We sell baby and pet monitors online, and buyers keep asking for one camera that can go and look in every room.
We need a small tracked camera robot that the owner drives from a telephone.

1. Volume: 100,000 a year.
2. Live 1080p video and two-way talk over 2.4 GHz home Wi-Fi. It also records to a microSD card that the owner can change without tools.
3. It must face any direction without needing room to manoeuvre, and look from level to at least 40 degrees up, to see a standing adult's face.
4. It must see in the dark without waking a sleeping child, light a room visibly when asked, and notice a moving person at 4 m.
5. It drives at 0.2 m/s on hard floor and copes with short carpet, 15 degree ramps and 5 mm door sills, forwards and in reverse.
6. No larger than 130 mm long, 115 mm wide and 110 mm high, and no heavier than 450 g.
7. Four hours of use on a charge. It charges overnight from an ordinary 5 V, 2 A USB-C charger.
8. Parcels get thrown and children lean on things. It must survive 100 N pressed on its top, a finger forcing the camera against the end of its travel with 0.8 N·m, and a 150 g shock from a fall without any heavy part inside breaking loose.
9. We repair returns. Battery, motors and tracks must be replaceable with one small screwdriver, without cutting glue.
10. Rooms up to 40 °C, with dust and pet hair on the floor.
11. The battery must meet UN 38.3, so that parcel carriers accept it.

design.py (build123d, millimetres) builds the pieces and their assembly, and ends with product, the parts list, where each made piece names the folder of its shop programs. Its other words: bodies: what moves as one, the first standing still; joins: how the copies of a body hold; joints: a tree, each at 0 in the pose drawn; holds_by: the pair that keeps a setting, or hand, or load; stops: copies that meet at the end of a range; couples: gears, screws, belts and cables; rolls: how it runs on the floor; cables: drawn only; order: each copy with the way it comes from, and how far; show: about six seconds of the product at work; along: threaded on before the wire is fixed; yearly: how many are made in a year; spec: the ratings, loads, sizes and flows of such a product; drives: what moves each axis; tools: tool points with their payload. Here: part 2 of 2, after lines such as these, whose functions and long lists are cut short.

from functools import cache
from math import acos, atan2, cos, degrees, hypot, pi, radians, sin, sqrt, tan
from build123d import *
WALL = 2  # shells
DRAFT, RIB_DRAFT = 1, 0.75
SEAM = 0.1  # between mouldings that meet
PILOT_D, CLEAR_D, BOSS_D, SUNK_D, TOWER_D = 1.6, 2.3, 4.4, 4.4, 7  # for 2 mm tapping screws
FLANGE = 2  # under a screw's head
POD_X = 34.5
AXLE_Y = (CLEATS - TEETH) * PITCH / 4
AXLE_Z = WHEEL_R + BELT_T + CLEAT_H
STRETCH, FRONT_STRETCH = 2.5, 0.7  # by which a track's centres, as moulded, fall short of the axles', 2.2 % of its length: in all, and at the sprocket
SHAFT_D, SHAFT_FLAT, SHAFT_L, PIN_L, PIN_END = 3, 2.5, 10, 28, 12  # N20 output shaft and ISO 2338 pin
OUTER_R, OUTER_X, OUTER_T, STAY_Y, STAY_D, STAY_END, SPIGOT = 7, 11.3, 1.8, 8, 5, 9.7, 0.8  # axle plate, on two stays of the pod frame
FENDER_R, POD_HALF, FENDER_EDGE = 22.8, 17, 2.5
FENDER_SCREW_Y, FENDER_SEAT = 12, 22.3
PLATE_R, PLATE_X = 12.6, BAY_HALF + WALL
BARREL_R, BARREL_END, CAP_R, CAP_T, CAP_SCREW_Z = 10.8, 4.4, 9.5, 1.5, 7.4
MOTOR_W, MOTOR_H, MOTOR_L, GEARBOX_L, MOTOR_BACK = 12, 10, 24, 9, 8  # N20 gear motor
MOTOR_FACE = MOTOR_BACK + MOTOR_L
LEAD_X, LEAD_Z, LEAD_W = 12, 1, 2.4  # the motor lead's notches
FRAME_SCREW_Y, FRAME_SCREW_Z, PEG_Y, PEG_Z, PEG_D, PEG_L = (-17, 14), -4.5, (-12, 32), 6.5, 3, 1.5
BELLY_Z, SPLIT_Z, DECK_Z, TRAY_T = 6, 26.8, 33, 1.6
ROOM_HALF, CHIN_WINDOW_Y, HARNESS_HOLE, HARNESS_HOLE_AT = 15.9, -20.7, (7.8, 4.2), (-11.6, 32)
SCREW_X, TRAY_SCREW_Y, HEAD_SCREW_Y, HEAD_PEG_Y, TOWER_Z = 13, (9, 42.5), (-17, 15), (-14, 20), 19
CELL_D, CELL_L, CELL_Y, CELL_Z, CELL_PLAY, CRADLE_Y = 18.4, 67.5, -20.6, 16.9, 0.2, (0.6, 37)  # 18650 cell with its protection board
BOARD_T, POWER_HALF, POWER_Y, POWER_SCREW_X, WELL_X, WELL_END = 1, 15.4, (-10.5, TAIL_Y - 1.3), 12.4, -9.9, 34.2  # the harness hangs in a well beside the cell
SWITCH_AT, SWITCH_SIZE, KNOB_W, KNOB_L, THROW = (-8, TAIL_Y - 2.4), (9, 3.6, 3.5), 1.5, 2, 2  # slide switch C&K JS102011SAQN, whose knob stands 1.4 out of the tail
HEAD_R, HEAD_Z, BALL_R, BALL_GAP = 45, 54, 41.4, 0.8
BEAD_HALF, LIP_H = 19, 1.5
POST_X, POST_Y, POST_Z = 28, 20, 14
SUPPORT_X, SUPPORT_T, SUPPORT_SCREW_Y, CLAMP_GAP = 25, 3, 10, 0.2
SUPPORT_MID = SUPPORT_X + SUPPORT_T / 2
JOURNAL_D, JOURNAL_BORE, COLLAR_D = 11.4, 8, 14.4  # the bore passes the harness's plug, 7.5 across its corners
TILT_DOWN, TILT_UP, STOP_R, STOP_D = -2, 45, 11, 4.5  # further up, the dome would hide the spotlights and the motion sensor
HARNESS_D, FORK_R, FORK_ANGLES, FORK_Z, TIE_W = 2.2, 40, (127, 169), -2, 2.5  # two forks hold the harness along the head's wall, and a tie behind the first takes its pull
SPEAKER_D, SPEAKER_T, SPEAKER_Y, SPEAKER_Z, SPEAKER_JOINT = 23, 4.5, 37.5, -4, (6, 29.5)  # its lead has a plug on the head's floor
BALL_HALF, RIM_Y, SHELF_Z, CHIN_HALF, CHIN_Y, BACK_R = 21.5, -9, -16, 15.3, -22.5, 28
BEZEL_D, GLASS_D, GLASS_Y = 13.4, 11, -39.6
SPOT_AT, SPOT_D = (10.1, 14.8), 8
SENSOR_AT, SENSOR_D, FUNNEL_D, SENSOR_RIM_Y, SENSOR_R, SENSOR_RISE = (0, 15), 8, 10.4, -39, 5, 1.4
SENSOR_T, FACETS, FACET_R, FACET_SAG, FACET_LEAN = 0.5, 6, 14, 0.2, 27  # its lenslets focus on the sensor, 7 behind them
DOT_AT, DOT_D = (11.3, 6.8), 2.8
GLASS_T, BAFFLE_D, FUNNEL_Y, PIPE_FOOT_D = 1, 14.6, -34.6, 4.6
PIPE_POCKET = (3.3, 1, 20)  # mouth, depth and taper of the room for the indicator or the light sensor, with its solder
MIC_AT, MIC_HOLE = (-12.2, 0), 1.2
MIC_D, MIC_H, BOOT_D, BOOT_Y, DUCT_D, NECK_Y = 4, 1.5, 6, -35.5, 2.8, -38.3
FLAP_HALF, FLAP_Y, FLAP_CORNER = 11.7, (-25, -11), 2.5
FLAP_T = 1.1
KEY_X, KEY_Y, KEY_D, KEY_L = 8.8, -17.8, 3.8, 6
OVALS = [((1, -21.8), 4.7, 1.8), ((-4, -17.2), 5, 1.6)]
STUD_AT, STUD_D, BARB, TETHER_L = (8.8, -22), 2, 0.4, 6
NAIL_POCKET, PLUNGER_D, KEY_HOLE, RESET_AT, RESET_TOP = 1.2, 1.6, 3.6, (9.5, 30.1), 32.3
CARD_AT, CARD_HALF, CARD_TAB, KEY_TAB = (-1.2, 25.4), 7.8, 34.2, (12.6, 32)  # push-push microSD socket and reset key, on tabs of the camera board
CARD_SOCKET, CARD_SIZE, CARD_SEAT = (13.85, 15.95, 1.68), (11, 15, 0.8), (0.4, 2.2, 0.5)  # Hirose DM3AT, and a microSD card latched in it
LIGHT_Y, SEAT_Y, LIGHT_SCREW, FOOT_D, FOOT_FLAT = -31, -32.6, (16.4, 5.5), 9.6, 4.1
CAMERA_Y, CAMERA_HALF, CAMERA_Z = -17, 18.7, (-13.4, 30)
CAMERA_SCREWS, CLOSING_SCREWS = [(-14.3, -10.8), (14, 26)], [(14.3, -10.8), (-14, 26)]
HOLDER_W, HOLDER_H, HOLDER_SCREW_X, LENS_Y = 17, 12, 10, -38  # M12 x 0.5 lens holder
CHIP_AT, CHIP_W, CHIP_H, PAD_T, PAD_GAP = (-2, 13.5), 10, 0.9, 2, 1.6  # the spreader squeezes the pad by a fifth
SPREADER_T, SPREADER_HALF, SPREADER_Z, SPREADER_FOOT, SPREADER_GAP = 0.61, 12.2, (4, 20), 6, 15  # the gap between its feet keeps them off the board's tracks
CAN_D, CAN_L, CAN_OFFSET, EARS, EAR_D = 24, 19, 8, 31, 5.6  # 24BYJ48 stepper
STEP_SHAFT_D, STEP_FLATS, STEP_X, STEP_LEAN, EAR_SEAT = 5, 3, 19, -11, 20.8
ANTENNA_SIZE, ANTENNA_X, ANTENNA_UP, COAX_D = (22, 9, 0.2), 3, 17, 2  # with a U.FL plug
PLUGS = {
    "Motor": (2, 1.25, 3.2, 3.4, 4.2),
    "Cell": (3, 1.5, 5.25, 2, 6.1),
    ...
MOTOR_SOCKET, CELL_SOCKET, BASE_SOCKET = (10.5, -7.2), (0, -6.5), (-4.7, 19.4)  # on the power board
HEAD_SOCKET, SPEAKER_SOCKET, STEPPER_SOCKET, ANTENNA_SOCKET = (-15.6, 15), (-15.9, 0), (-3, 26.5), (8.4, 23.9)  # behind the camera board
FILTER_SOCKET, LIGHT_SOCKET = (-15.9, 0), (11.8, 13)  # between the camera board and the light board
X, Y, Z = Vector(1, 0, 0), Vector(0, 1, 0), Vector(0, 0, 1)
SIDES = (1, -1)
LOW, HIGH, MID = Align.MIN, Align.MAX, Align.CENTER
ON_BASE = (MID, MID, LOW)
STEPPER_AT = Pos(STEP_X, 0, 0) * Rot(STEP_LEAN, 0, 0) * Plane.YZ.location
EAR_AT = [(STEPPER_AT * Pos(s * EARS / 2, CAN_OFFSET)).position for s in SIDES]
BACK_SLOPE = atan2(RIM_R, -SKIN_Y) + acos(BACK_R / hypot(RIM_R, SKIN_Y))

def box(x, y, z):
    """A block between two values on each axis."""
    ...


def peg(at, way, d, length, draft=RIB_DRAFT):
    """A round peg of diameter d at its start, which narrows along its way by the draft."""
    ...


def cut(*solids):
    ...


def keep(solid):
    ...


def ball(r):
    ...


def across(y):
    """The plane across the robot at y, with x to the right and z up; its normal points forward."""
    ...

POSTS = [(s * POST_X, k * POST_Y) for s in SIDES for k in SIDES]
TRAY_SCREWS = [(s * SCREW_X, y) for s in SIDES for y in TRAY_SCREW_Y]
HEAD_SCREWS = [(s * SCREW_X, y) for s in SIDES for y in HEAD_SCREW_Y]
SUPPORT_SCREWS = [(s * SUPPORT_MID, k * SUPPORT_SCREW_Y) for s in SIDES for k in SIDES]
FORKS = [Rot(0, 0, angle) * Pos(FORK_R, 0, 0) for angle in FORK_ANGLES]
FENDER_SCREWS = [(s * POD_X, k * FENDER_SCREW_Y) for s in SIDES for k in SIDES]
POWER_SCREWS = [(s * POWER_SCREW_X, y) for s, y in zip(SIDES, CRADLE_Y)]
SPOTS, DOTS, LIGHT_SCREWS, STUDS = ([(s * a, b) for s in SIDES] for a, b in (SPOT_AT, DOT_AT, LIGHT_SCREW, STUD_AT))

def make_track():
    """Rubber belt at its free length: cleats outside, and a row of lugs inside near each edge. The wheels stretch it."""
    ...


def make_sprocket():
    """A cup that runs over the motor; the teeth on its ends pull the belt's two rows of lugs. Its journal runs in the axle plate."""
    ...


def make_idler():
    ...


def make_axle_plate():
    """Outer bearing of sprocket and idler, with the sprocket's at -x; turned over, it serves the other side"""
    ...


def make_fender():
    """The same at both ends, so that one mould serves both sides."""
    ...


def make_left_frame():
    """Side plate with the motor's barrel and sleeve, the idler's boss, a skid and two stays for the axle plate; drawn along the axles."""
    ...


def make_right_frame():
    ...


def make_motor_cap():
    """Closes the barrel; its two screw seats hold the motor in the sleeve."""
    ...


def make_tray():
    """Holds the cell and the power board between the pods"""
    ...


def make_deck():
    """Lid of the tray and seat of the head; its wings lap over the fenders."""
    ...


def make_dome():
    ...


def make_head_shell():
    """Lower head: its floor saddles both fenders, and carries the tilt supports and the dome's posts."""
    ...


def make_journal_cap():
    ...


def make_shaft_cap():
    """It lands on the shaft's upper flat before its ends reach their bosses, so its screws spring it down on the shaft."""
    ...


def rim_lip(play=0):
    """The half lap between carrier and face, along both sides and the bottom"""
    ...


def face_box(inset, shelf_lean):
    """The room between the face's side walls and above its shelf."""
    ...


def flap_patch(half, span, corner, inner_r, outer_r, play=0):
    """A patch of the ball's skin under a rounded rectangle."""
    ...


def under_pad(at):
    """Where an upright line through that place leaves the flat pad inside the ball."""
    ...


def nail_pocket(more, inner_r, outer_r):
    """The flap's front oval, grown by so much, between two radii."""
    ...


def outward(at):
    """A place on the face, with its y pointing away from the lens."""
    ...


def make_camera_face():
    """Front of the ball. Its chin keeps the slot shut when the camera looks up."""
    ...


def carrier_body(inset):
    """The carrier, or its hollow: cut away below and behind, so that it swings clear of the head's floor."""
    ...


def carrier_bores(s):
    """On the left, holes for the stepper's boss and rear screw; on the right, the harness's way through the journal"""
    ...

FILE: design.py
def make_camera_carrier():
    """Back of the ball: the stepper's seat on the left, the hollow journal and the stop peg on the right"""
    collar, board_back, stop = SUPPORT_X - 0.25, CAMERA_Y + BOARD_T, radians((TILT_UP + TILT_DOWN) / 2)
    with BuildPart() as inside:
        add([peg((x, board_back, z), Y, TOWER_D - 0.6, 45, -RIB_DRAFT) for x, z in CLOSING_SCREWS])
        keep(carrier_body(WALL / 2) + face_box(WALL + 0.05, 1))
    with BuildPart() as part:
        add(carrier_body(0))
        cut(carrier_body(WALL))
        add(inside.part)
        extrude(rim_lip(), amount=LIP_H)
        for s in SIDES:
            add(peg((s * collar, 0, 0), -s * X, COLLAR_D - 0.2, collar - BALL_HALF + 1, -DRAFT))
        add(peg(-X * collar, -X, JOURNAL_D, SUPPORT_T + 1.25))
        add(peg((0.5 - SUPPORT_X, STOP_R * sin(stop), -STOP_R * cos(stop)), X, STOP_D, 4, -RIB_DRAFT))
        cut(*carrier_bores(1), *carrier_bores(-1))
        for x, z in CLOSING_SCREWS:
            cut(peg((x, board_back + FLANGE, z), Y, SUNK_D - 0.2, 45, -RIB_DRAFT), peg((x, board_back, z), Y, CLEAR_D, FLANGE, 0))
    return part.part


def make_service_flap():
    """Soft lid over the card and the reset key. A nail in its front oval pops two studs; one of them slides out as a tether, and the flap swings aside on it."""
    skin, floor = BALL_R - 0.05, BALL_R - FLAP_T
    with BuildPart() as marks:
        with BuildSketch():
            for at, long, wide in OVALS[1:]:
                with Locations(at):
                    Ellipse(long, wide)
            with Locations((KEY_X, KEY_Y)):
                with Locations((-1.2, 0), (1.2, 0)):
                    Rectangle(0.7, KEY_L, align=(MID, HIGH))
                Circle(KEY_D / 2)
                Circle(KEY_D / 2 - 0.7, mode=Mode.SUBTRACT)
        extrude(amount=HEAD_R)
        cut(ball(skin - 0.4))
    with BuildPart() as below:
        add([nail_pocket(0.8, BALL_R - NAIL_POCKET - 0.7, skin), peg((RESET_AT[0], KEY_Y, RESET_TOP + 0.2), Z, PLUNGER_D, 5)])
        for stud, slack in zip(STUDS, (0, TETHER_L)):
            bead = under_pad(stud) - Z * (STUD_D / 2 + BARB + 0.2)
            add([peg(bead - Z * slack, Z, STUD_D - 2 * SEAM, slack + 6, 0), Pos(bead) * ball(STUD_D / 2 + BARB)])
            if slack:
                add(peg(bead - Z * (slack - 1), -Z, STUD_D + 3 * BARB, 2, 25))
        keep(ball(floor + 0.3))
    with BuildPart() as part:
        add([flap_patch(FLAP_HALF, FLAP_Y, FLAP_CORNER, floor, skin, 0.2), below.part])
        cut(marks.part, nail_pocket(0, BALL_R - NAIL_POCKET, BALL_R + 1))
    return part.part


def make_lens_bezel():
    with BuildPart() as part:
        Cylinder(BEZEL_D / 2, 1.4, align=ON_BASE)
        Hole(GLASS_D / 2 + SEAM)
        chamfer(part.edges().group_by(Axis.Z)[-1], 0.3)
    return part.part


def foot():
    """The flange by which the light board holds a reflector or the sensor dome; its flat clocks it."""
    with BuildPart() as part:
        Cylinder(FOOT_D / 2, LIGHT_Y - SEAT_Y, align=ON_BASE)
        keep(box((-FOOT_D, FOOT_D), (-FOOT_D, FOOT_FLAT), (0, FOOT_D)))
    return part.part


def make_reflector():
    """Its mouth follows the ball's skin; y points away from the lens."""
    with BuildPart() as part:
        add(peg((0, 0, 0), Z, SPOT_D - 2 * SEAM, 8))
        keep(Pos(0, -hypot(*SPOT_AT), LIGHT_Y) * Rot(90, 0, 0) * ball(BALL_R - 0.6))
        add(foot())
        cut(peg((0, 0, 0), Z, 4.7, 3, 0), peg((0, 0, 2.4), Z, 4.7, 6, -6))
    return part.part


def make_sensor_dome():
    """Stock lens of the motion sensor: a thin cap of polyethylene, whose seven lenslets part the room into zones."""
    rim, bore, inner_r = LIGHT_Y - SENSOR_RIM_Y, SENSOR_D / 2 - SENSOR_T, SENSOR_R - SENSOR_T
    centre = rim + SENSOR_RISE - SENSOR_R
    leans = [Location(), *(Rot(0, 0, k * 360 / FACETS) * Rot(FACET_LEAN, 0, 0) for k in range(FACETS))]
    with BuildPart() as hollow:
        add([Pos(0, 0, centre) * Rot(90, 0, 0) * ball(inner_r), peg((0, 0, 0), Z, SENSOR_D, centre, 0)])
        keep(peg((0, 0, 0), Z, 2 * bore, 2 * rim, 0))
        cut(*(Pos(0, 0, centre) * turn * Pos(0, 0, inner_r + FACET_R - FACET_SAG) * Rot(90, 0, 0) * ball(FACET_R) for turn in leans))
    with BuildPart() as part:
        with Locations((0, 0, centre)):
            Sphere(SENSOR_R)
        keep(box((-SENSOR_R, SENSOR_R), (-SENSOR_R, SENSOR_R), (rim, 2 * rim)))
        Cylinder(SENSOR_D / 2, rim, align=ON_BASE)
        add(foot())
        cut(hollow.part)
    return part.part


def make_light_pipe():
    flange = LIGHT_Y - SEAT_Y
    with BuildPart() as part:
        add(peg((0, 0, flange), Z, DOT_D - 0.15, sqrt(BALL_R**2 - DOT_AT[0] ** 2 - DOT_AT[1] ** 2) + SEAT_Y))
        fillet(part.edges().group_by(Axis.Z)[-1], 0.7)
        Cylinder(PIPE_FOOT_D / 2, flange, align=ON_BASE)
        cut(peg((0, 0, 0), Z, *PIPE_POCKET))
    return part.part


def make_microphone_boot():
    with BuildPart() as part:
        Cylinder(BOOT_D / 2, LIGHT_Y - BOOT_Y + 0.5, align=ON_BASE)  # 0.5 longer than its room
        Hole(DUCT_D / 2)
        Cylinder(MIC_D / 2 - 0.15, MIC_H, align=ON_BASE, mode=Mode.SUBTRACT)  # stretched over the microphone
    return part.part


def make_heat_spreader():
    """Plate over the processor, on two feet under the lens holder's screws"""
    rise, t, step, foot = CHIP_H + PAD_GAP, SPREADER_T, SPREADER_Z[0], SPREADER_FOOT / 2
    with BuildPart() as part:
        with BuildSketch(Plane.YZ) as side:
            Polygon((-foot, 0), (step + t, 0), (step + t, rise), (SPREADER_Z[1], rise), (SPREADER_Z[1], rise + t), (step, rise + t), (step, t), (-foot, t), align=None)
            for corner, r in (((step + t, 0), 2 * t), ((step, t), t), ((step + t, rise), t), ((step, rise + t), 2 * t)):
                fillet(side.vertices().sort_by_distance((*corner, 0))[0], r)
        extrude(amount=SPREADER_HALF, both=True)
        cut(box((-SPREADER_GAP / 2, SPREADER_GAP / 2), (-foot, step + 3), (0, rise + t)))
        fillet([e for e in part.edges().filter_by(Axis.Z) if not -1 < e.center().Y < step + 2], 0.6)
        with Locations(*((s * HOLDER_SCREW_X, 0, 0) for s in SIDES)):
            Hole(CLEAR_D / 2)
    return part.part


# ---- Boards


def make_power_board():
    with BuildPart() as part:
        with BuildSketch():
            with Locations((0, sum(POWER_Y) / 2)):
                RectangleRounded(2 * POWER_HALF, POWER_Y[1] - POWER_Y[0], 1)
            with Locations(*((x * 1.2, y) for x, y in TRAY_SCREWS)):
                SlotCenterToCenter(0.4 * SCREW_X, BOSS_D + 1, mode=Mode.SUBTRACT)
            with Locations((WELL_X, WELL_END)):
                RectangleRounded(POWER_HALF, WELL_END - TRAY_SCREW_Y[0] + BOSS_D / 2 + 0.6, 1, align=(HIGH, HIGH), mode=Mode.SUBTRACT)
            with Locations(*POWER_SCREWS):
                Circle(1.1, mode=Mode.SUBTRACT)
        extrude(amount=BOARD_T)
    return part.part


def make_camera_board():
    with BuildPart() as part:
        with BuildSketch() as outline:
            with Locations((0, sum(CAMERA_Z) / 2)):
                Rectangle(2 * CAMERA_HALF, CAMERA_Z[1] - CAMERA_Z[0])
            chamfer(outline.vertices().group_by(Axis.Y)[-1], 2)
            fillet(outline.vertices().group_by(Axis.Y)[0], 1)
            with Locations((CARD_AT[0], CAMERA_Z[1])):
                RectangleRounded(2 * CARD_HALF, 2 * (CARD_TAB - CAMERA_Z[1]), 0.5)
            with Locations(KEY_TAB):
                RectangleRounded(KEY_TAB[0], 4, 0.5, align=(HIGH, HIGH))
            corners = (CARD_AT[0] - CARD_HALF, CAMERA_Z[1]), (CARD_AT[0] + CARD_HALF, KEY_TAB[1]), (KEY_TAB[0], CAMERA_Z[1])
            fillet([outline.vertices().sort_by_distance((*corner, 0))[0] for corner in corners], 0.5)
            with Locations((CAMERA_HALF + 0.6, EAR_AT[1].Z)):  # for the stepper's ear
                RectangleRounded(3, 6, 1, mode=Mode.SUBTRACT)
            with Locations(*CAMERA_SCREWS, *CLOSING_SCREWS, *((s * HOLDER_SCREW_X, 0) for s in SIDES)):
                Circle(1.1, mode=Mode.SUBTRACT)
        extrude(amount=BOARD_T)
    return part.part


def make_light_board():
    with BuildPart() as part:
        with BuildSketch():
            half = [(5, -11.5), (11, -6.5), (15.5, -3.5), (19, 2.5), (19, 7), (18.3, 8), (18.3, 15.2), (12.4, 20.5)]
            Polygon(*half, *((-x, z) for x, z in half[::-1]), align=None)
            Circle(BAFFLE_D / 2, mode=Mode.SUBTRACT)
            with Locations(*LIGHT_SCREWS):
                Circle(1.1, mode=Mode.SUBTRACT)
        extrude(amount=BOARD_T)
    return part.part


# ---- Bought parts


def make_tapping_screw(length):
    with BuildPart() as part:
        with BuildSketch(Plane.XZ):
            Polygon((0, -length), (0.2, -length), (1, 1.6 - length), (1, 0), (1.9, 0), (1.9, 0.96), (1.3, 1.66), (0, 1.66), align=None)
        revolve(axis=Axis.Z)
    return part.part


def make_stepper_screw():
    with BuildPart() as part:
        with BuildSketch(Plane.XZ):
            Polygon((0, -4), (0.95, -4), (1.25, -3.7), (1.25, 0), (2.5, 0), (2.5, 0.94), (1.45, 2.1), (0, 2.1), align=None)
        revolve(axis=Axis.Z)
    return part.part


def make_idler_pin():
    with BuildPart() as part:
        Cylinder(SHAFT_D / 2, PIN_L, align=ON_BASE)
        chamfer(part.edges().filter_by(GeomType.CIRCLE), 0.3)
    return part.part


def make_gear_motor():
    with BuildPart() as part:
        with Locations((0, 0, -MOTOR_L)):
            Cylinder(MOTOR_W / 2, MOTOR_L - GEARBOX_L, align=ON_BASE)
        keep(box((-MOTOR_W, MOTOR_W), (-MOTOR_H / 2, MOTOR_H / 2), (-MOTOR_L, 0)))
        Box(MOTOR_W, MOTOR_H, GEARBOX_L, align=(MID, MID, HIGH))
        add([peg((0, 0, 0), Z, 4, 0.7, 0), peg(-Z * MOTOR_L, -Z, 4.6, 1.2, 0)])
        add([box((s * 4.3, s * 4.6), (-0.7, 0.7), (-MOTOR_L - 1.6, -MOTOR_L)) for s in SIDES])  # terminals
        cut(peg(-Z * 6, Z, SHAFT_D + 0.06, 7, 0))
    return part.part


def make_motor_shaft():
    with BuildPart() as part:
        add(peg(-Z * 5.9, Z, SHAFT_D, SHAFT_L + 5.9, 0))
        chamfer(part.edges().group_by(Axis.Z)[-1], 0.3)
        cut(box((-SHAFT_D, SHAFT_D), (SHAFT_FLAT - SHAFT_D / 2, SHAFT_D), (1, SHAFT_L)))
    return part.part


def make_stepper():
    """About its output shaft, with the front plate on z = 0."""
    with BuildPart() as part:
        with Locations((0, CAN_OFFSET)):
            Cylinder(CAN_D / 2, CAN_L, align=(MID, MID, HIGH))
        with BuildSketch():
            with Locations((0, CAN_OFFSET)):
                SlotCenterToCenter(EARS, EAR_D)
        extrude(amount=-0.8)
        add([box((-6.5, 6.5), (CAN_OFFSET + 8, CAN_OFFSET + 15.5), (-CAN_L + 2, -1)), peg((0, 0, 0), Z, 9, 1.5, 0)])  # lead cover, output boss
        for s in SIDES:
            add(peg((s * EARS / 2, CAN_OFFSET, 0), -Z, 4, 2, 0))
            cut(peg((s * EARS / 2, CAN_OFFSET, 0), -Z, 2.5, 2, 0))
        cut(peg(-Z * 5, Z, STEP_SHAFT_D + 0.06, 7, 0))
    return part.part


def make_stepper_shaft():
    with BuildPart() as part:
        add(peg(-Z * 4.9, Z, STEP_SHAFT_D, 14.9, 0))
        cut(*(box((s * STEP_FLATS / 2, s * STEP_SHAFT_D), (-STEP_SHAFT_D, STEP_SHAFT_D), (4, 10)) for s in SIDES))
    return part.part


def make_lens_holder():
    with BuildPart() as part:
        Box(HOLDER_W, HOLDER_W, 5.5, align=ON_BASE)
        with BuildSketch():
            SlotCenterToCenter(2 * HOLDER_SCREW_X, BOSS_D + 0.2)
        extrude(amount=5.5)
        Cylinder(7, HOLDER_H, align=ON_BASE)
        cut(box((-6.5, 6.5), (-6.5, 6.5), (0, 2.5)), peg(Z * 4, Z, 12, HOLDER_H, 0), peg((0, 0, 0), Z, 8, 5, 0))
        cut(*(peg(X * s * HOLDER_SCREW_X, Z, PILOT_D, 6, 0) for s in SIDES))
    return part.part


def make_lens():
    """With its front on z = 0."""
    with BuildPart() as part:
        with BuildSketch(Plane.XZ):
            Polygon((0, -16), (6, -16), (6, -4.5), (7, -4.5), (7, 0), (4.4, 0), (4, -0.6), (0, -0.6), align=None)
        revolve(axis=Axis.Z)
        with BuildSketch(Plane.XZ):
            with BuildLine():
                Polyline((0, 0.4), (0, -0.6), (3.8, -0.6))
                RadiusArc((3.8, -0.6), (0, 0.4), -7.8)
            make_face()
        revolve(axis=Axis.Z)
    return part.part


def make_spot_led():
    """A 3528 LED with a white and an infrared chip, on a soldered riser of 2.7, drawn as one body"""
    with BuildPart() as part:
        Box(3.2, 2.8, 4.6, align=ON_BASE)
        fillet(part.edges().group_by(Axis.Z)[-1], 0.5)
    return part.part


def make_disc(d, high):
    with BuildPart() as part:
        Cylinder(d / 2, high, align=ON_BASE)
    return part.part


def make_slab(wide, long, high):
    with BuildPart() as part:
        Box(wide, long, high, align=ON_BASE)
    return part.part


def make_cell():
    with BuildPart() as part:
        Cylinder(CELL_D / 2, CELL_L, align=ON_BASE)
        chamfer(part.edges().filter_by(GeomType.CIRCLE), 0.5)
    return part.part


def make_power_switch():
    with BuildPart() as part:
        Box(*SWITCH_SIZE, align=ON_BASE)
        with Locations((0, 0, SWITCH_SIZE[2] / 2)):
            Box(KNOB_W + THROW, SWITCH_SIZE[1], KNOB_W + 0.06, align=(MID, LOW, MID), mode=Mode.SUBTRACT)
    return part.part


def make_switch_knob():
    with BuildPart() as part:
        with Locations((0, 0.05, SWITCH_SIZE[2] / 2)):
            Box(KNOB_W, SWITCH_SIZE[1] / 2 + KNOB_L - 0.05, KNOB_W, align=(MID, LOW, MID))
        fillet(part.edges().filter_by(Axis.Z).group_by(Axis.Y)[-1], 0.2)
    return part.part


def make_card_socket():
    with BuildPart() as part:
        Box(*CARD_SOCKET, align=ON_BASE)
        with Locations(CARD_SEAT):
            Box(*CARD_SIZE[:2], CARD_SIZE[2] - 0.04, align=ON_BASE, mode=Mode.SUBTRACT)  # its contacts press on the card
    return part.part


def make_speaker():
    with BuildPart() as part:
        with BuildSketch(Plane.XZ):
            r = SPEAKER_D / 2
            Polygon((0, 0.8), (r - 2, 0.5), (r - 1.8, 0), (r, 0), (r, 2.2), (6, 3), (6, SPEAKER_T), (0, SPEAKER_T), align=None)
        revolve(axis=Axis.Z)
    return part.part


def make_antenna_socket():
    with BuildPart() as part:
        Box(2.6, 2.6, 0.35, align=ON_BASE)
        Cylinder(COAX_D / 2, 1.25, align=ON_BASE)
    return part.part


def make_antenna_plug():
    """Its lead leaves along y."""
    with BuildPart() as part:
        add([peg(Z * 0.4, Z, COAX_D + 0.7, 2, 0), box((-0.8, 0.8), (0, 3), (1, 2.4))])
        Cylinder(COAX_D / 2 - 0.02, 1.25, align=ON_BASE, mode=Mode.SUBTRACT)
    return part.part


def make_cable_tie():
    """Round the harness, which runs along z, and the speaker's pair under it."""
    with BuildPart() as part:
        with BuildSketch():
            with Locations((0, -0.5)):
                SlotCenterToCenter(1, HARNESS_D + 2, rotation=90)
                SlotCenterToCenter(1, HARNESS_D, rotation=90, mode=Mode.SUBTRACT)
            with Locations((0, HARNESS_D / 2 + 0.5)):
                RectangleRounded(3.6, 3.4, 0.5, align=(MID, LOW))
        extrude(amount=TIE_W)
    return part.part


def plug_nose(kind, tight=0):
    """What of a plug sits in its socket, with the rib that keys it."""
    ways, pitch, ends, thick, deep = PLUGS[kind]
    half = ((ways - 1) * pitch + ends + tight) / 2 - 0.6
    return box((-half, half), (0.7 - thick / 2, thick / 2 - 0.5), (1, deep)) + box((-0.5, 0.5), (0.4 - thick / 2, 0), (1, deep))


def make_socket(kind):
    """Its mouth looks along z."""
    ways, pitch, ends, thick, deep = PLUGS[kind]
    with BuildPart() as part:
        Box((ways - 1) * pitch + ends, thick, deep, align=ON_BASE)
        cut(plug_nose(kind))
    return part.part


def make_plug(kind):
    ways, pitch, ends, thick, deep = PLUGS[kind]
    with BuildPart() as part:
        add(plug_nose(kind, 0.04))
        with Locations((0, 0, deep)):
            Box((ways - 1) * pitch + ends - 0.4, thick - 0.6, 1, align=ON_BASE)
    return part.part


# ---- Places


def at(origin, way, x_dir=None):
    """A piece's origin there, with its z along the way."""
    return Plane(origin, x_dir or (Y if abs(way.X) else X), way).location


def upright(board, place, back=False, turn=0):
    """A socket that stands on one side of a board."""
    return board * Pos(*place, 0 if back else BOARD_T) * Rot(180 * back, 0, turn)


def lying(board, place, kind, mouth, back=False):
    """A socket that lies on one side of a board, with its mouth looking that way."""
    thick, deep = PLUGS[kind][3:]
    return board * at(Vector(*place, -thick / 2 if back else BOARD_T + thick / 2) - mouth * deep / 2, mouth)


HEAD = Pos(0, 0, HEAD_Z)
POWER_BOARD = Pos(0, 0, SPLIT_Z)
CAMERA_BOARD = HEAD * across(CAMERA_Y + BOARD_T).location
LIGHT_BOARD = HEAD * across(LIGHT_Y + BOARD_T).location
BEHIND_CAMERA = HEAD * at((0, CAMERA_Y + BOARD_T, 0), Y, -X)
BACK_WALL = HEAD * Rot(90 - degrees(BACK_SLOPE), 0, 0) * at((ANTENNA_X, -ANTENNA_UP, BACK_R - WALL), -Z)
COAX = upright(CAMERA_BOARD, ANTENNA_SOCKET, True, 180)
SOCKETS = {
    "Motor": [lying(POWER_BOARD, (s * MOTOR_SOCKET[0], MOTOR_SOCKET[1]), "Motor", -Y) for s in SIDES],
    "Cell": [lying(POWER_BOARD, CELL_SOCKET, "Cell", -Y)],
    "Base": [lying(POWER_BOARD, BASE_SOCKET, "Base", -X)],
    "Harness": [upright(CAMERA_BOARD, HEAD_SOCKET, True, 90)],
    "Stepper": [upright(CAMERA_BOARD, STEPPER_SOCKET, True)],
    "Two-way": [upright(CAMERA_BOARD, SPEAKER_SOCKET, True, 90), upright(CAMERA_BOARD, FILTER_SOCKET, False, 90)],
    "Speaker": [at((*SPEAKER_JOINT, DECK_Z + FLANGE + PLUGS["Speaker"][3] / 2), -X)],
    "Light": [lying(CAMERA_BOARD, LIGHT_SOCKET, "Light", Y), lying(LIGHT_BOARD, LIGHT_SOCKET, "Light", Y, True)],
}
on_light_board = lambda place: LIGHT_BOARD * Pos(*place, BOARD_T)
on_axle = lambda s, x, y: at((s * x, y, AXLE_Z), s * X, s * Y)

if __name__ == "__main__":
    track, sprocket, idler, axle_plate, fender, motor_cap = make_track(), make_sprocket(), make_idler(), make_axle_plate(), make_fender(), make_motor_cap()
    motor, motor_shaft, pin, reflector, pipe = make_gear_motor(), make_motor_shaft(), make_idler_pin(), make_reflector(), make_light_pipe()
    spot_led = make_spot_led()
    screw_5, screw_6, screw_8, stepper_screw = make_tapping_screw(5), make_tapping_screw(6), make_tapping_screw(8), make_stepper_screw()
    socket, plug = {kind: make_socket(kind) for kind in PLUGS}, {kind: make_plug(kind) for kind in PLUGS}
    assembly = Compound(children=[
        Location() * make_tray(),  # Tray-1
        Location() * make_deck(),  # Deck-1
        Pos(0, 0, AXLE_Z) * make_left_frame(),  # Left frame-1
        Pos(0, 0, AXLE_Z) * make_right_frame(),  # Right frame-1
        *[Location((s * POD_X, 0, AXLE_Z), (0, 0, 90 - 90 * s)) * fender for s in SIDES],  # Fender
        *[Pos(s * POD_X, FRONT_STRETCH - STRETCH / 2, AXLE_Z) * track for s in SIDES],  # Track
        *[on_axle(s, POD_X, -AXLE_Y) * sprocket for s in SIDES],  # Sprocket
        *[on_axle(s, POD_X, AXLE_Y) * idler for s in SIDES],  # Idler
        *[on_axle(s, POD_X + PIN_END - PIN_L, AXLE_Y) * pin for s in SIDES],  # Idler pin
        *[at((s * POD_X, 0, AXLE_Z), s * X) * axle_plate for s in SIDES],  # Axle plate
        *[on_axle(s, POD_X + STAY_END + CAP_T, k * STAY_Y) * screw_8 for s in SIDES for k in SIDES],  # Plate screw
        *[on_axle(s, MOTOR_FACE, -AXLE_Y) * motor for s in SIDES],  # Gear motor
        *[on_axle(s, MOTOR_FACE, -AXLE_Y) * motor_shaft for s in SIDES],  # Motor shaft
        *[on_axle(s, BARREL_END, -AXLE_Y) * motor_cap for s in SIDES],  # Motor cap
        *[at((s * (MOTOR_BACK - CAP_T), -AXLE_Y, AXLE_Z + k * CAP_SCREW_Z), -s * X) * screw_8 for s in SIDES for k in SIDES],  # Cap screw
        *[at((s * PLATE_X, y, AXLE_Z + FRAME_SCREW_Z), s * X) * screw_8 for s in SIDES for y in FRAME_SCREW_Y],  # Frame screw
        *[at((x, y, TOWER_Z - FLANGE), -Z) * screw_8 for x, y in TRAY_SCREWS],  # Tray screw
        *[at((x, y, AXLE_Z + FENDER_SEAT - FLANGE), -Z) * screw_8 for x, y in FENDER_SCREWS],  # Fender screw
        at((0, CELL_Y, CELL_Z), Y) * make_cell(),  # Cell-1
        Pos(0, CELL_Y + CELL_L / 2, CELL_Z + CELL_D / 2 - 0.3) * make_slab(6, 40, 1),  # Cell pad-1
        POWER_BOARD * make_power_board(),  # Power board-1
        *[Pos(x, y, SPLIT_Z + BOARD_T) * screw_6 for x, y in POWER_SCREWS],  # Power board screw
        POWER_BOARD * Pos(*SWITCH_AT, BOARD_T) * make_power_switch(),  # Power switch-1
        POWER_BOARD * Pos(SWITCH_AT[0] + THROW / 2, SWITCH_AT[1], BOARD_T) * make_switch_knob(),  # Switch knob-1
        HEAD * make_head_shell(),  # Head shell-1
        HEAD * make_dome(),  # Dome-1
        *[Pos(x, y, DECK_Z + FLANGE) * screw_6 for x, y in HEAD_SCREWS],  # Head screw
        *[HEAD * at((x, y, POST_Z - FLANGE), -Z) * screw_8 for x, y in POSTS],  # Dome screw
        HEAD * at((0, SPEAKER_Y, SPEAKER_Z), -Y) * make_speaker(),  # Speaker-1
        HEAD * Pos(SUPPORT_MID, 0, 0) * make_shaft_cap(),  # Shaft cap-1
        HEAD * Pos(-SUPPORT_MID, 0, 0) * make_journal_cap(),  # Journal cap-1
        *[HEAD * Pos(x, y, FLANGE + CLAMP_GAP * (x > 0)) * screw_8 for x, y in SUPPORT_SCREWS],  # Support screw
        HEAD * FORKS[0] * at((0, 0.8, FORK_Z), Y, -X) * make_cable_tie(),  # Cable tie-1
        HEAD * make_camera_face(),  # Camera face-1
        HEAD * make_camera_carrier(),  # Camera carrier-1
        HEAD * make_service_flap(),  # Service flap-1
        HEAD * STEPPER_AT * make_stepper(),  # Stepper-1
        HEAD * at(X * STEP_X, X, Z) * make_stepper_shaft(),  # Stepper shaft-1
        *[HEAD * at((EAR_SEAT, ear.Y, ear.Z), X) * stepper_screw for ear in EAR_AT],  # Stepper screw
        *[HEAD * at((x, CAMERA_Y + BOARD_T + FLANGE, z), Y) * screw_8 for x, z in CLOSING_SCREWS],  # Carrier screw
        BACK_WALL * make_slab(*ANTENNA_SIZE),  # Antenna-1
        COAX * make_antenna_socket(),  # Antenna socket-1
        COAX * make_antenna_plug(),  # Antenna plug-1
        CAMERA_BOARD * make_camera_board(),  # Camera board-1
        *[HEAD * at((x, CAMERA_Y + BOARD_T, z), Y) * screw_6 for x, z in CAMERA_SCREWS],  # Camera board screw
        upright(CAMERA_BOARD, CHIP_AT, True) * make_slab(CHIP_W, CHIP_W, CHIP_H),  # Processor-1
        upright(CAMERA_BOARD, CHIP_AT, True) * Pos(0, 0, CHIP_H) * make_slab(CHIP_W, CHIP_W, PAD_T),  # Thermal pad-1
        upright(CAMERA_BOARD, CARD_AT) * make_card_socket(),  # Card socket-1
        upright(CAMERA_BOARD, CARD_AT) * Pos(*CARD_SEAT) * make_slab(*CARD_SIZE),  # Memory card-1
        BEHIND_CAMERA * make_heat_spreader(),  # Heat spreader-1
        *[BEHIND_CAMERA * Pos(s * HOLDER_SCREW_X, 0, SPREADER_T) * screw_6 for s in SIDES],  # Holder screw
        upright(CAMERA_BOARD, (0, 0)) * make_lens_holder(),  # Lens holder-1
        HEAD * at(Y * LENS_Y, -Y) * make_lens(),  # Lens-1
        HEAD * at(Y * GLASS_Y, -Y) * make_disc(GLASS_D, GLASS_T),  # Lens window-1
        HEAD * at(Y * GLASS_Y, -Y) * make_lens_bezel(),  # Lens bezel-1
        LIGHT_BOARD * make_light_board(),  # Light board-1
        *[HEAD * at((x, LIGHT_Y + BOARD_T, z), Y) * screw_5 for x, z in LIGHT_SCREWS],  # Light board screw
        *[LIGHT_BOARD * Pos(0, 0, BOARD_T) * outward(place) * reflector for place in SPOTS],  # Reflector
        *[on_light_board(place) * spot_led for place in SPOTS],  # Spot LED
        on_light_board(SENSOR_AT) * make_sensor_dome(),  # Sensor dome-1

        on_light_board(DOTS[0]) * pipe,  # White light pipe-1
        on_light_board(DOTS[1]) * pipe,  # Red light pipe-1
        on_light_board(MIC_AT) * make_disc(MIC_D, MIC_H),  # Microphone-1
        on_light_board(MIC_AT) * make_microphone_boot(),  # Microphone boot-1
        *[place * socket["Motor"] for place in SOCKETS["Motor"]],  # Motor socket
        *[place * plug["Motor"] for place in SOCKETS["Motor"]],  # Motor plug
        *[place * socket["Cell"] for place in SOCKETS["Cell"]],  # Cell socket
        *[place * plug["Cell"] for place in SOCKETS["Cell"]],  # Cell plug
        *[place * socket["Base"] for place in SOCKETS["Base"]],  # Base socket
        *[place * plug["Base"] for place in SOCKETS["Base"]],  # Base plug
        *[place * socket["Harness"] for place in SOCKETS["Harness"]],  # Harness socket
        *[place * plug["Harness"] for place in SOCKETS["Harness"]],  # Harness plug
        *[place * socket["Stepper"] for place in SOCKETS["Stepper"]],  # Stepper socket
        *[place * plug["Stepper"] for place in SOCKETS["Stepper"]],  # Stepper plug
        *[place * socket["Two-way"] for place in SOCKETS["Two-way"]],  # Two-way socket
        *[place * plug["Two-way"] for place in SOCKETS["Two-way"]],  # Two-way plug
        *[place * socket["Speaker"] for place in SOCKETS["Speaker"]],  # Speaker socket
        *[place * plug["Speaker"] for place in SOCKETS["Speaker"]],  # Speaker plug
        *[place * socket["Light"] for place in SOCKETS["Light"]],  # Light socket
        *[place * plug["Light"] for place in SOCKETS["Light"]],  # Light plug
    ])


def moulded(name, material, finish, folder=None):
    return {name: {"folder": folder or name.lower().replace(" ", "_"), "material": material, "finish": finish}}


def bought(name, what, finish, grams, **more):
    return {name: {"bought": what, "finish": finish, "grams": grams, **more}}


def copies(name, count):
    return [f"{name}-{k + 1}" for k in range(count)]


def put(names, way, travel=30):
    return {"put": names if isinstance(names, list) else [names], "from": way, "travel": travel}


def cable(d, colour, start, end, *points):
    """A lead through (body, point) pairs, which leaves along start and arrives along end."""
    spots = [Vector(p) for _, p in points]
    ways = [Vector(start), *(((b - a) / (b - a).length ** 2 + (c - b) / (c - b).length ** 2).normalized() for a, b, c in zip(spots, spots[1:], spots[2:])), Vector(end)]
    return {"d": d, "finish": f"{colour} plastic", "through": [[body, p, way] for (body, _), p, way in zip(points, spots, ways)]}


def plug_end(kind, k=0, aside=0):
    """Where the wires leave a plug."""
    return (SOCKETS[kind][k] * Pos(aside, 0, PLUGS[kind][4] + 1)).position


def ways(kind):
    """The places of a plug's wires, from its middle."""
    count, pitch = PLUGS[kind][:2]
    return [(k - (count - 1) / 2) * pitch for k in range(count)]


PAIR = list(zip(ways("Two-way"), ("red", "black")))
in_head = lambda *points: [("chassis", Vector(p) + Z * HEAD_Z) for p in points]
in_ball = lambda *points: [("camera", Vector(p) + Z * HEAD_Z) for p in points]
in_tray = lambda *points: [("chassis", p) for p in points]
along_wall = lambda out, up: [(Rot(0, 0, angle) * Pos(FORK_R + out, 0, FORK_Z + up)).position for angle in (FORK_ANGLES[0] + k * (FORK_ANGLES[1] - FORK_ANGLES[0]) / 6 for k in range(7))]
in_stepper = lambda *p: (HEAD * STEPPER_AT * Pos(*p)).position
GEAR_MOTOR = "N20 gear motor 3.7 V 0.8 A, 100:1, 180 rpm, D-shaft 3 x 10"
STEPPER = "24BYJ48 geared stepper motor 5 V 0.2 A, 64:1, tapped ears"
SWITCH = "side-knob slide switch SPDT with detent, C&K JS102011SAQN, 6 V 0.3 A"
PLUG_NAMES = {"Motor": "PicoBlade 2-way right-angle", "Cell": "Pico-Lock 3-way right-angle 3 A", "Base": "PicoBlade 4-way right-angle", "Harness": "PicoBlade 4-way", "Stepper": "PicoBlade 5-way",
              "Two-way": "PicoBlade 2-way", "Speaker": "PicoBlade 2-way wire-to-wire", "Light": "JST SH 8-way right-angle"}
SOCKET_BOARDS = {"Motor": ["Power"] * 2, "Cell": ["Power"], "Base": ["Power"], "Harness": ["Camera"], "Stepper": ["Camera"], "Two-way": ["Camera"] * 2, "Light": ["Camera", "Light"], "Antenna": ["Camera"]}
SCREWS = {"Cap": 8, "Frame": 8, "Plate": 8, "Tray": 8, "Fender": 8, "Dome": 8, "Support": 8, "Carrier": 8, "Power board": 6, "Head": 6, "Camera board": 6, "Holder": 6, "Light board": 5}
BLACK, GREY, WHITE = "#1e1e20 plastic", "#b9b9be plastic", "#f2f2f4 plastic"
PODS = [("left", 1, 1), ("right", 2, -1)]

product = {
    "name": "Tracked home camera robot",
    "yearly": 100000,
    "pieces": {
        **moulded("Tray", "ABS", GREY), **moulded("Deck", "ABS", GREY), **moulded("Head shell", "ABS", GREY), **moulded("Dome", "ABS", BLACK),
        **moulded("Left frame", "ABS", WHITE), **moulded("Right frame", "ABS", WHITE), **moulded("Fender", "ABS", WHITE), **moulded("Motor cap", "ABS", WHITE),
        **moulded("Track", "rubber NR", "black rubber"), **moulded("Sprocket", "acetal (POM)", BLACK), **moulded("Idler", "acetal (POM)", BLACK),
        **moulded("Axle plate", "ABS", BLACK), **moulded("Shaft cap", "acetal (POM)", WHITE), **moulded("Journal cap", "acetal (POM)", WHITE),
        **moulded("Camera face", "PC", BLACK), **moulded("Camera carrier", "ABS", BLACK), **moulded("Service flap", "silicone", "#28282a plastic"),
        **moulded("Lens bezel", "ABS", BLACK), **moulded("Microphone boot", "silicone", "black rubber"),
        **moulded("Reflector", "PC", "#f0dc8c paint"),  # vacuum-metallised and lacquered
        **moulded("White light pipe", "PC", "white plastic", "light_pipe"), **moulded("Red light pipe", "PC", "#f01418 plastic", "light_pipe"),
        "Heat spreader": {"folder": "heat_spreader", "material": "aluminium 5052-H32", "finish": "aluminium"},
        **{f"{name} board": {"folder": f"{name.lower()}_board", "material": "FR4", "finish": "green plastic"} for name in ("Power", "Camera", "Light")},
        **bought("Gear motor", GEAR_MOTOR, "zinc steel", 9), **bought("Motor shaft", GEAR_MOTOR, "steel", 1.2, material="steel C45"),
        **bought("Stepper", STEPPER, "zinc steel", 28, threads=[{"male": False, "d": 2.5, "pitch": 0.45, "from": [s * EARS / 2, CAN_OFFSET, 0], "to": [s * EARS / 2, CAN_OFFSET, -2]} for s in SIDES]),
        **bought("Stepper shaft", STEPPER, "brass", 2, material="brass C360"),
        **bought("Cell", "18650 lithium-ion cell 3.7 V 2600 mAh with protection circuit, thermistor and leads", "#2a62c8 plastic", 48),
        **bought("Cell pad", "self-adhesive foam strip 40 x 6 x 1", "black rubber", 0.1, material="foam"),
        **bought("Power switch", SWITCH, "zinc steel", 0.1), **bought("Switch knob", SWITCH, "black plastic", 0.01),
        **bought("Speaker", "speaker 23 mm, 8 ohm 1 W", "blackened steel", 4),
        **bought("Antenna", "self-adhesive 2.4 GHz flex antenna 22 x 9 with U.FL lead", "black plastic", 0.1),
        **bought("Antenna socket", "U.FL socket", "brass", 0.02), **bought("Antenna plug", "U.FL plug", "brass", 0.04),
        **bought("Cable tie", "cable tie 2.5 x 60, trimmed", "black plastic", 0.1, material="PA6"),
        **bought("Processor", "1080p video processor QFN88 10 x 10, 0.5 W", "black plastic", 0.3),
        **bought("Thermal pad", "soft self-adhesive thermal pad 10 x 10 x 2", "#8fb4d8 plastic", 0.5, material="silicone"),
        **bought("Card socket", "push-push microSD socket Hirose DM3AT", "zinc steel", 0.6), **bought("Memory card", "microSD card 32 GB", "black plastic", 0.25),
        **bought("Lens holder", "M12 lens holder with IR-cut filter switch 3.3 V", "black plastic", 3, material="PC", threads=[{"male": False, "d": 12, "pitch": 0.5, "from": [0, 0, HOLDER_H], "to": [0, 0, 4]}]),
        **bought("Lens", "M12 camera lens 3.6 mm F2", "#4a3c96 paint", 5, threads=[{"male": True, "d": 12, "pitch": 0.5, "from": [0, 0, -4.5], "to": [0, 0, -16]}]),
        **bought("Lens window", "coated glass disc 11 x 1", "clear", 0.2, material="glass"),
        **bought("Spot LED", "two-chip LED 3528 on a riser, white 3 V 60 mA and infrared 850 nm 1.5 V 80 mA", "#fff23c plastic", 0.06),
        **bought("Sensor dome", "Fresnel lens cap 8 mm for a PIR sensor, black, 7 zones, 5 m", "black plastic", 0.2, material="HDPE"),
        **bought("Microphone", "electret microphone 4 x 1.5, 2 V 0.5 mA", "aluminium", 0.1),
        **{k: v for kind, name in PLUG_NAMES.items() for end in ("socket", "plug") for k, v in bought(f"{kind} {end}", f"{name} {end}", "#ece6d6 plastic", 0.05 * PLUGS[kind][0], material="PA6").items()},
        **{f"{name} screw": {"bought": f"TAPPING 2x{length}"} for name, length in SCREWS.items()},
        "Stepper screw": {"bought": "ISO7045 M2.5x4"},  # with a locking patch
        "Idler pin": {"bought": f"ISO2338 {SHAFT_D}x{PIN_L}"},
    },
    "bodies": {
        "chassis": ["Tray-1"],
        "camera": [
            *(f"{name}-1" for name in ("Camera face", "Camera carrier", "Service flap", "Stepper", "Antenna", "Camera board", "Processor", "Thermal pad", "Heat spreader", "Lens holder", "Lens", "Lens window", "Lens bezel",
                                       "Light board", "Sensor dome", "White light pipe", "Red light pipe", "Microphone", "Microphone boot", "Stepper socket", "Stepper plug", "Card socket", "Memory card")),
            *(copy for name in ("Stepper screw", "Carrier screw", "Camera board screw", "Holder screw", "Light board screw", "Reflector", "Spot LED", "Two-way socket", "Two-way plug", "Light socket", "Light plug") for copy in copies(name, 2)),
            "Harness socket-1", "Harness plug-1", "Antenna socket-1", "Antenna plug-1"],
        **{f"{side} sprocket": [f"Sprocket-{n}", f"Motor shaft-{n}"] for side, n, _ in PODS},
        **{f"{side} idler": [f"Idler-{n}"] for side, n, _ in PODS},
        "knob": ["Switch knob-1"],
    },
    "joins": [
        ["Shaft cap-1", "Stepper shaft-1", "clamp"], ["Speaker socket-1", "Head shell-1", "glue"], ["Speaker plug-1", "Speaker socket-1", "press"],
        ["Speaker-1", "Head shell-1", "glue"], ["Thermal pad-1", "Processor-1", "glue"], ["Cell pad-1", "Cell-1", "glue"], ["Antenna-1", "Camera carrier-1", "glue"],
        ["Lens-1", "Lens holder-1", "glue"], ["Lens window-1", "Camera face-1", "glue"], ["Lens bezel-1", "Camera face-1", "glue"], ["Service flap-1", "Camera face-1", "snap"], ["Microphone boot-1", "Microphone-1", "press"],
        ["Card socket-1", "Camera board-1", "solder"], ["Memory card-1", "Card socket-1", "press"],  # the socket's own latch holds the card
        ["Power switch-1", "Power board-1", "solder"], ["Processor-1", "Camera board-1", "solder"], ["Microphone-1", "Light board-1", "solder"], *([led, "Light board-1", "solder"] for led in copies("Spot LED", 2)),
        *([f"{kind} socket-{k + 1}", f"{board} board-1", "solder"] for kind, boards in SOCKET_BOARDS.items() for k, board in enumerate(boards)),
        *([f"{kind} plug-{k + 1}", f"{kind} socket-{k + 1}", "press"] for kind, boards in SOCKET_BOARDS.items() for k in range(len(boards))),
    ],
    "joints": [
        *({"name": f"{side} drive", "type": "hinge", "on": "chassis", "moves": f"{side} sprocket", "at": [s * POD_X, -AXLE_Y, AXLE_Z], "axis": X} for side, _, s in PODS),
        *({"name": f"{side} idler", "type": "hinge", "on": "chassis", "moves": f"{side} idler", "at": [s * POD_X, AXLE_Y, AXLE_Z], "axis": X} for side, _, s in PODS),
        {"name": "tilt", "type": "hinge", "on": "chassis", "moves": "camera", "at": [0, 0, HEAD_Z], "axis": -X, "range": [TILT_DOWN, TILT_UP]},
        {"name": "power", "type": "slide", "on": "chassis", "moves": "knob", "at": [*SWITCH_AT, SPLIT_Z + BOARD_T + SWITCH_SIZE[2] / 2], "axis": X, "range": [-THROW, 0], "holds_by": ["Switch knob-1", "Power switch-1"]},
    ],
    "stops": [{"joint": "tilt", "at": end, "between": ["Camera carrier-1", "Head shell-1"]} for end in (TILT_DOWN, TILT_UP)],
    "couples": [{"follows": f"{side} idler", "drive": f"{side} drive", "between": [f"Idler-{n}", f"Sprocket-{n}"], "belt": f"Track-{n}"} for side, n, _ in PODS],  # one to one
    "rolls": {"along": -Y, "wheels": [[f"{side} drive", f"Sprocket-{n}"] for side, n, _ in PODS], "driven_by": "left drive"},
    "drives": [
        *({"joint": f"{side} drive", "by": [f"Gear motor-{n}", f"Motor shaft-{n}"], "rated": 0.025, "peak": 0.055, "speed": 1080} for side, n, _ in PODS),  # peak: at the bridge's 0.6 A; speed: unloaded
        {"joint": "tilt", "by": ["Stepper shaft-1", "Stepper-1"], "rated": 0.025, "peak": 0.034, "speed": 30},
    ],
    "tools": [{"on": "Lens-1", "at": [0, GLASS_Y, HEAD_Z], "payload_kg": 0}],
    # Rails
    #   USB 5 V, 2 A: USB-C socket and a 2 A resettable fuse, to the TP4056 charger (0.6 A). While it is plugged in, it stands in for the cell (1.3 A) and holds the bridges asleep.
    #   Cell 3.7 V, 2.9 A peak at 3.3 V: cell leads (plus, thermistor, minus), through the fuse and the switch's MOSFET, to the DRV8847 bridges (2 x 0.6 A) and the step-up converter (1.7 A). The power switch cuts it.
    #   5 V, 1 A peak: from the TPS61230 step-up converter to the drive controller's 3.3 V regulator, and through a 1.1 A resettable fuse and the harness to the camera board. No motor but the stepper hangs on it.
    #   3.3 V and 0.8 V, 1 A each, and 2.8 V and 1.8 V, 0.3 A each: regulators on the camera board. The light board makes its own 3.3 V.
    # Loads
    #   Left and right gear motor: one bridge each, motor leads. Each bridge chops at 0.6 A; the controller reads its shunt, and stops a motor that draws over 0.45 A for a second.
    #   The bridges brake; there are no encoders. The controller reads the cell's voltage.
    #   Stepper, 0.2 A: ULN2003 on the camera board, stepper lead. Filter switch: DRV8837, filter lead. Speaker: PAM8302, speaker lead.
    #   White and infrared spotlights, indicator, light sensor, motion sensor, microphone: light board, by the ribbon to the processor.
    #   The harness also carries the serial line to the drive controller. Antenna: coaxial lead to the Wi-Fi module.
    "cables": [
        *(cable(1.1, colour, -Y, Y, *in_tray((x, CELL_Y, 22.8), (x, CELL_Y - 2.5, 23.9), (x, CELL_Y - 3.6, 26.4), (x, CELL_Y - 2.5, 28.9), (x, CELL_Y, 30), (x, CELL_Y + 3.5, 29.8), plug_end("Cell", 0, x)))
          for x, colour in zip(ways("Cell"), ("red", "yellow", "black"))),
        *(cable(0.8, colour, (0, 1, k < 0), Y, *in_tray((s * 7, -AXLE_Y + k * 4.5, AXLE_Z + 0.5), *([(s * 7, -AXLE_Y, AXLE_Z + 3.1), (s * 7, -AXLE_Y + 4.8, AXLE_Z + 2.4)] if k < 0 else []),
                                                       *((s * x, y, AXLE_Z + LEAD_Z - k * 0.45) for x, y in ((9.5, -27.7), (LEAD_X, -24), (LEAD_X, -21))),
                                                       (s * (LEAD_X + k * 0.3), -16.2, 19.6 - k * 0.3), (s * (10.7 + k * 0.6), -14.2, 26), plug_end("Motor", n - 1, s * k * 0.6)))
          for _, n, s in PODS for k, colour in ((1, "red"), (-1, "black"))),
        # The harness, four 0.9 wires in cloth tape, is fixed in the head before the dome goes on. Its slack hangs in the tray's well, and lets the body be lifted by 45 and unplugged.
        cable(HARNESS_D, "black", -X, -Y, *in_tray(plug_end("Base"), (-12.5, 19.3, 27.5), (-14.4, 19.1, 22.6), (-14.2, 19, 16.6), (-13.7, 21, 11.7), (-13.2, 25.9, 9.7), (-12.8, 30.8, 11.7), (-12.4, 32.8, 16.6), (-11.9, 32.4, 25)),
              *in_head((*HARNESS_HOLE_AT, -19.5), (-12.4, 32.5, -12), (-15.4, 33.7, -5.9), (-19.6, 34.1, -2.7), *along_wall(0, 0), (-38.6, 3.4, -1.3), (-34.6, 0.2, 0), (-29, 0, 0.8)),
              *in_ball((-20, 0.6, 0.8), (-15.4, 2.6, 2.8), (-12.6, 4.4, 7.6), (-13, 1.6, 13.6), (-14.4, -3, 15.6)), ("camera", plug_end("Harness"))),
        *(cable(0.8, colour, X, -X, *in_head((6, SPEAKER_Y - 3.7, SPEAKER_Z + z), (10.6 + z, 32, -7 + z), (12 + z, 30.2 + z, -12), (9.8, 29.6 + z, -16.3 - z / 2), (SPEAKER_JOINT[0], SPEAKER_JOINT[1] + z, -17.15))) for z, colour in PAIR),
        *(cable(0.8, colour, -X, -Y, *in_tray(plug_end("Speaker", 0, z)),
                *in_head((-8, 29 + z, -16), (-14.5, 29.4 + z, -11.5), (-17.6, 32.2 + z, -6.8), (-20.8, 33.4 + z, -4.1), *along_wall(0.7 * z, -1.55), (-38.4 - z, 2.6, -3), (-34.6, -z, -1.9), (-29, -z, -1.4)),
                *in_ball((-21, -0.6 - z, -1.4), (-16.3, -5.5, -z - 0.5)), ("camera", plug_end("Two-way") - Z * z))
          for z, colour in PAIR),
        # Stepper lead, ribbon and antenna lead are looped to 55 or more, so that they plug in while the ball is open.
        *(cable(0.8, colour, -X, -Y, ("camera", in_stepper(-x, CAN_OFFSET + 13.8, 2 - CAN_L)), *in_ball((x - 4.2, 4.2 - x, 19.4), (x - 5.4, 4.2 - x, 13), (x - 5.4, 4.2 - x, 5), (x - 5.4, -0.8 - x / 2, 0.4 * x), (x - 4.6, -5.8, 5), (x - 3.2, -5.4, 22.8)), ("camera", plug_end("Stepper", 0, x)))
          for x, colour in zip(ways("Stepper"), ("blue", "pink", "yellow", "orange", "red"))),
        *(cable(0.7, "grey", Z, -Z, ("camera", plug_end("Light") + X * x),
                *in_ball(*((a, y, z + 0.65 * x) for a, y, z in ((7.2, -19.8, 21.6), (-2, -20.6, 19.2), (-12, -20.8, 16.8), (-15.4, -24, 16.4), (-12, -27.2, 16.8), (-2, -27.4, 19.2), (7.2, -27.8, 21.6)))), ("camera", plug_end("Light", 1) + X * x))
          for x in ways("Light")),
        *(cable(0.7, colour, -Y, Y, ("camera", plug_end("Two-way", 1) + Z * z), *in_ball((-13.8, -27, z - 2.5), (-8.8, -26.5, z - 6.3), (-7.2, -22.5, z - 7))) for z, colour in PAIR),
        cable(0.8, "black", -X, -Z, ("camera", (BACK_WALL * Pos(8, 0, 0.6)).position), ("camera", (BACK_WALL * Pos(1, 0, 0.8)).position), ("camera", (BACK_WALL * Pos(-5, 0, 1.2)).position),
              *in_ball((-7.3, -3.4, 30.8), (-3, -6.8, 31), (5, -5, 29.4), (12.5, -3.6, 28), (15.8, -7, 28.6), (13.6, -10.4, 31), (9.6, -12.8, 31)), ("camera", (COAX * Pos(0, 3, 1.7)).position)),
    ],
    "order": [
        {"group": "light module", "steps": [
            {"put": ["Light board-1"]}, put([*copies("Spot LED", 2), "Microphone-1"], -Y), put("Light socket-2", Y), put("Light plug-2", Z), put("Microphone boot-1", -Y)]},
        {"group": "face", "steps": [
            {"put": ["Camera face-1"]}, put([*copies("Reflector", 2), "Sensor dome-1", "White light pipe-1", "Red light pipe-1"], Y, 35), put("@light module", Y, 35), put(copies("Light board screw", 2), Y)]},
        {"group": "camera module", "steps": [  # last, it is laid beside the face and takes the ribbon's free end
            {"put": ["Camera board-1"]}, put(["Processor-1", "Harness socket-1", "Stepper socket-1", "Two-way socket-1", "Antenna socket-1"], Y), put(["Two-way socket-2", "Light socket-1", "Card socket-1"], -Y),
            put("Thermal pad-1", Y), put("Heat spreader-1", Y), put("Lens holder-1", -Y), put(copies("Holder screw", 2), Y), put("Lens-1", -Y), put("Two-way plug-2", -Y), {"put": ["Light plug-1"], "path": [[0, 0, 4], [0, -25, 0]]}]},
        {"group": "carrier", "steps": [  # harness and speaker lead are then threaded through its journal, and slide in it as the ball closes
            {"put": ["Camera carrier-1"]}, put("Antenna-1", (0, -1, -0.3)), {"put": ["Stepper-1", "Stepper shaft-1"], "path": [[-11, 0, 0], [0, -45, 0]]}, put("Stepper screw-1", X)]},
        {"group": "ball", "steps": [
            {"put": ["@face"]}, put("@camera module", Y, 35), put(copies("Camera board screw", 2), Y), put(["Harness plug-1", "Stepper plug-1", "Two-way plug-1", "Antenna plug-1"], Y),
            put("@carrier", Y), put(copies("Carrier screw", 2), Y, 50), put("Stepper screw-2", X), put("Lens window-1", -Y), put("Lens bezel-1", -Y), put("Memory card-1", Z), put("Service flap-1", Z)]},
        {"group": "body", "steps": [
            {"put": ["Deck-1"]}, put("Head shell-1", Z), put(copies("Head screw", 4), Z, 45), put(["Speaker-1", "Speaker socket-1"], Z, 35), {"put": ["Speaker plug-1"], "path": [[-6, 0, 0], [0, 0, 35]]},
            put("@ball", Z, 60), put(["Shaft cap-1", "Journal cap-1"], Z, 45), put(copies("Support screw", 4), Z, 50), put("Cable tie-1", Z),
            put("Dome-1", Z, 60), put(copies("Dome screw", 4), -Z, 60), put(copies("Fender", 2), -Z), put(copies("Fender screw", 4), -Z, 45)]},
        *({"group": f"{side} pod", "steps": [
            {"put": [f"{side.title()} frame-1"]}, put([f"Gear motor-{n}", f"Motor shaft-{n}"], -s * X, 50), put(f"Motor cap-{n}", -s * X), put(copies("Cap screw", 2 * n)[-2:], -s * X)]} for side, n, s in PODS),
        {"group": "power module", "steps": [{"put": ["Power board-1"]}, put([*copies("Motor socket", 2), "Cell socket-1", "Base socket-1"], Z), put(["Power switch-1", "Switch knob-1"], Z)]},
        {"put": ["Tray-1"]},
        *(step for side, n, s in PODS for step in (
            put(f"@{side} pod", s * X), put(copies("Frame screw", 2 * n)[-2:], s * X, 40), put(f"Sprocket-{n}", s * X), put(f"Idler pin-{n}", s * X), put(f"Idler-{n}", s * X),
            put(f"Axle plate-{n}", s * X), put(copies("Plate screw", 2 * n)[-2:], s * X), put(f"Track-{n}", s * X))),
        put("Cell-1", Z), put("Cell pad-1", Z), put("@power module", Z), put(copies("Power board screw", 2), Z),
        put(copies("Motor plug", 2), -Y, 6), {"put": ["Base plug-1"], "path": [[-4, 0, 0], [0, 0, 20]]}, put("Cell plug-1", -Y, 8), put("@body", Z, 50), put(copies("Tray screw", 4), -Z),
    ],
    "show": [
        {"move": {"left drive": 720, "right drive": 720}, "seconds": 1.5, "steady": True},
        {"light": True, "seconds": 0.5},
        {"move": {"tilt": TILT_UP}, "seconds": 1.9},
        {"move": {"tilt": 0, "left drive": 0, "right drive": 0}, "seconds": 2},
    ],
    "spec": {"size": [2 * (AXLE_Y + FENDER_R), 2 * (POD_X + POD_HALF), HEAD_Z + HEAD_R], "grams": 400, "volts": 3.7, "watts": 2.4, "run_hours": 4,
             "loads": [{"on": "Dome-1", "newtons": 100, "way": -Z}, {"joint": "tilt", "newton_metres": 0.8},  # a hand on the head, and a finger that turns the ball against its stop
                       {"on": "Cell-1", "newtons": 71, "way": -Y}]},  # the cell in a fall on the nose, 150 g
}
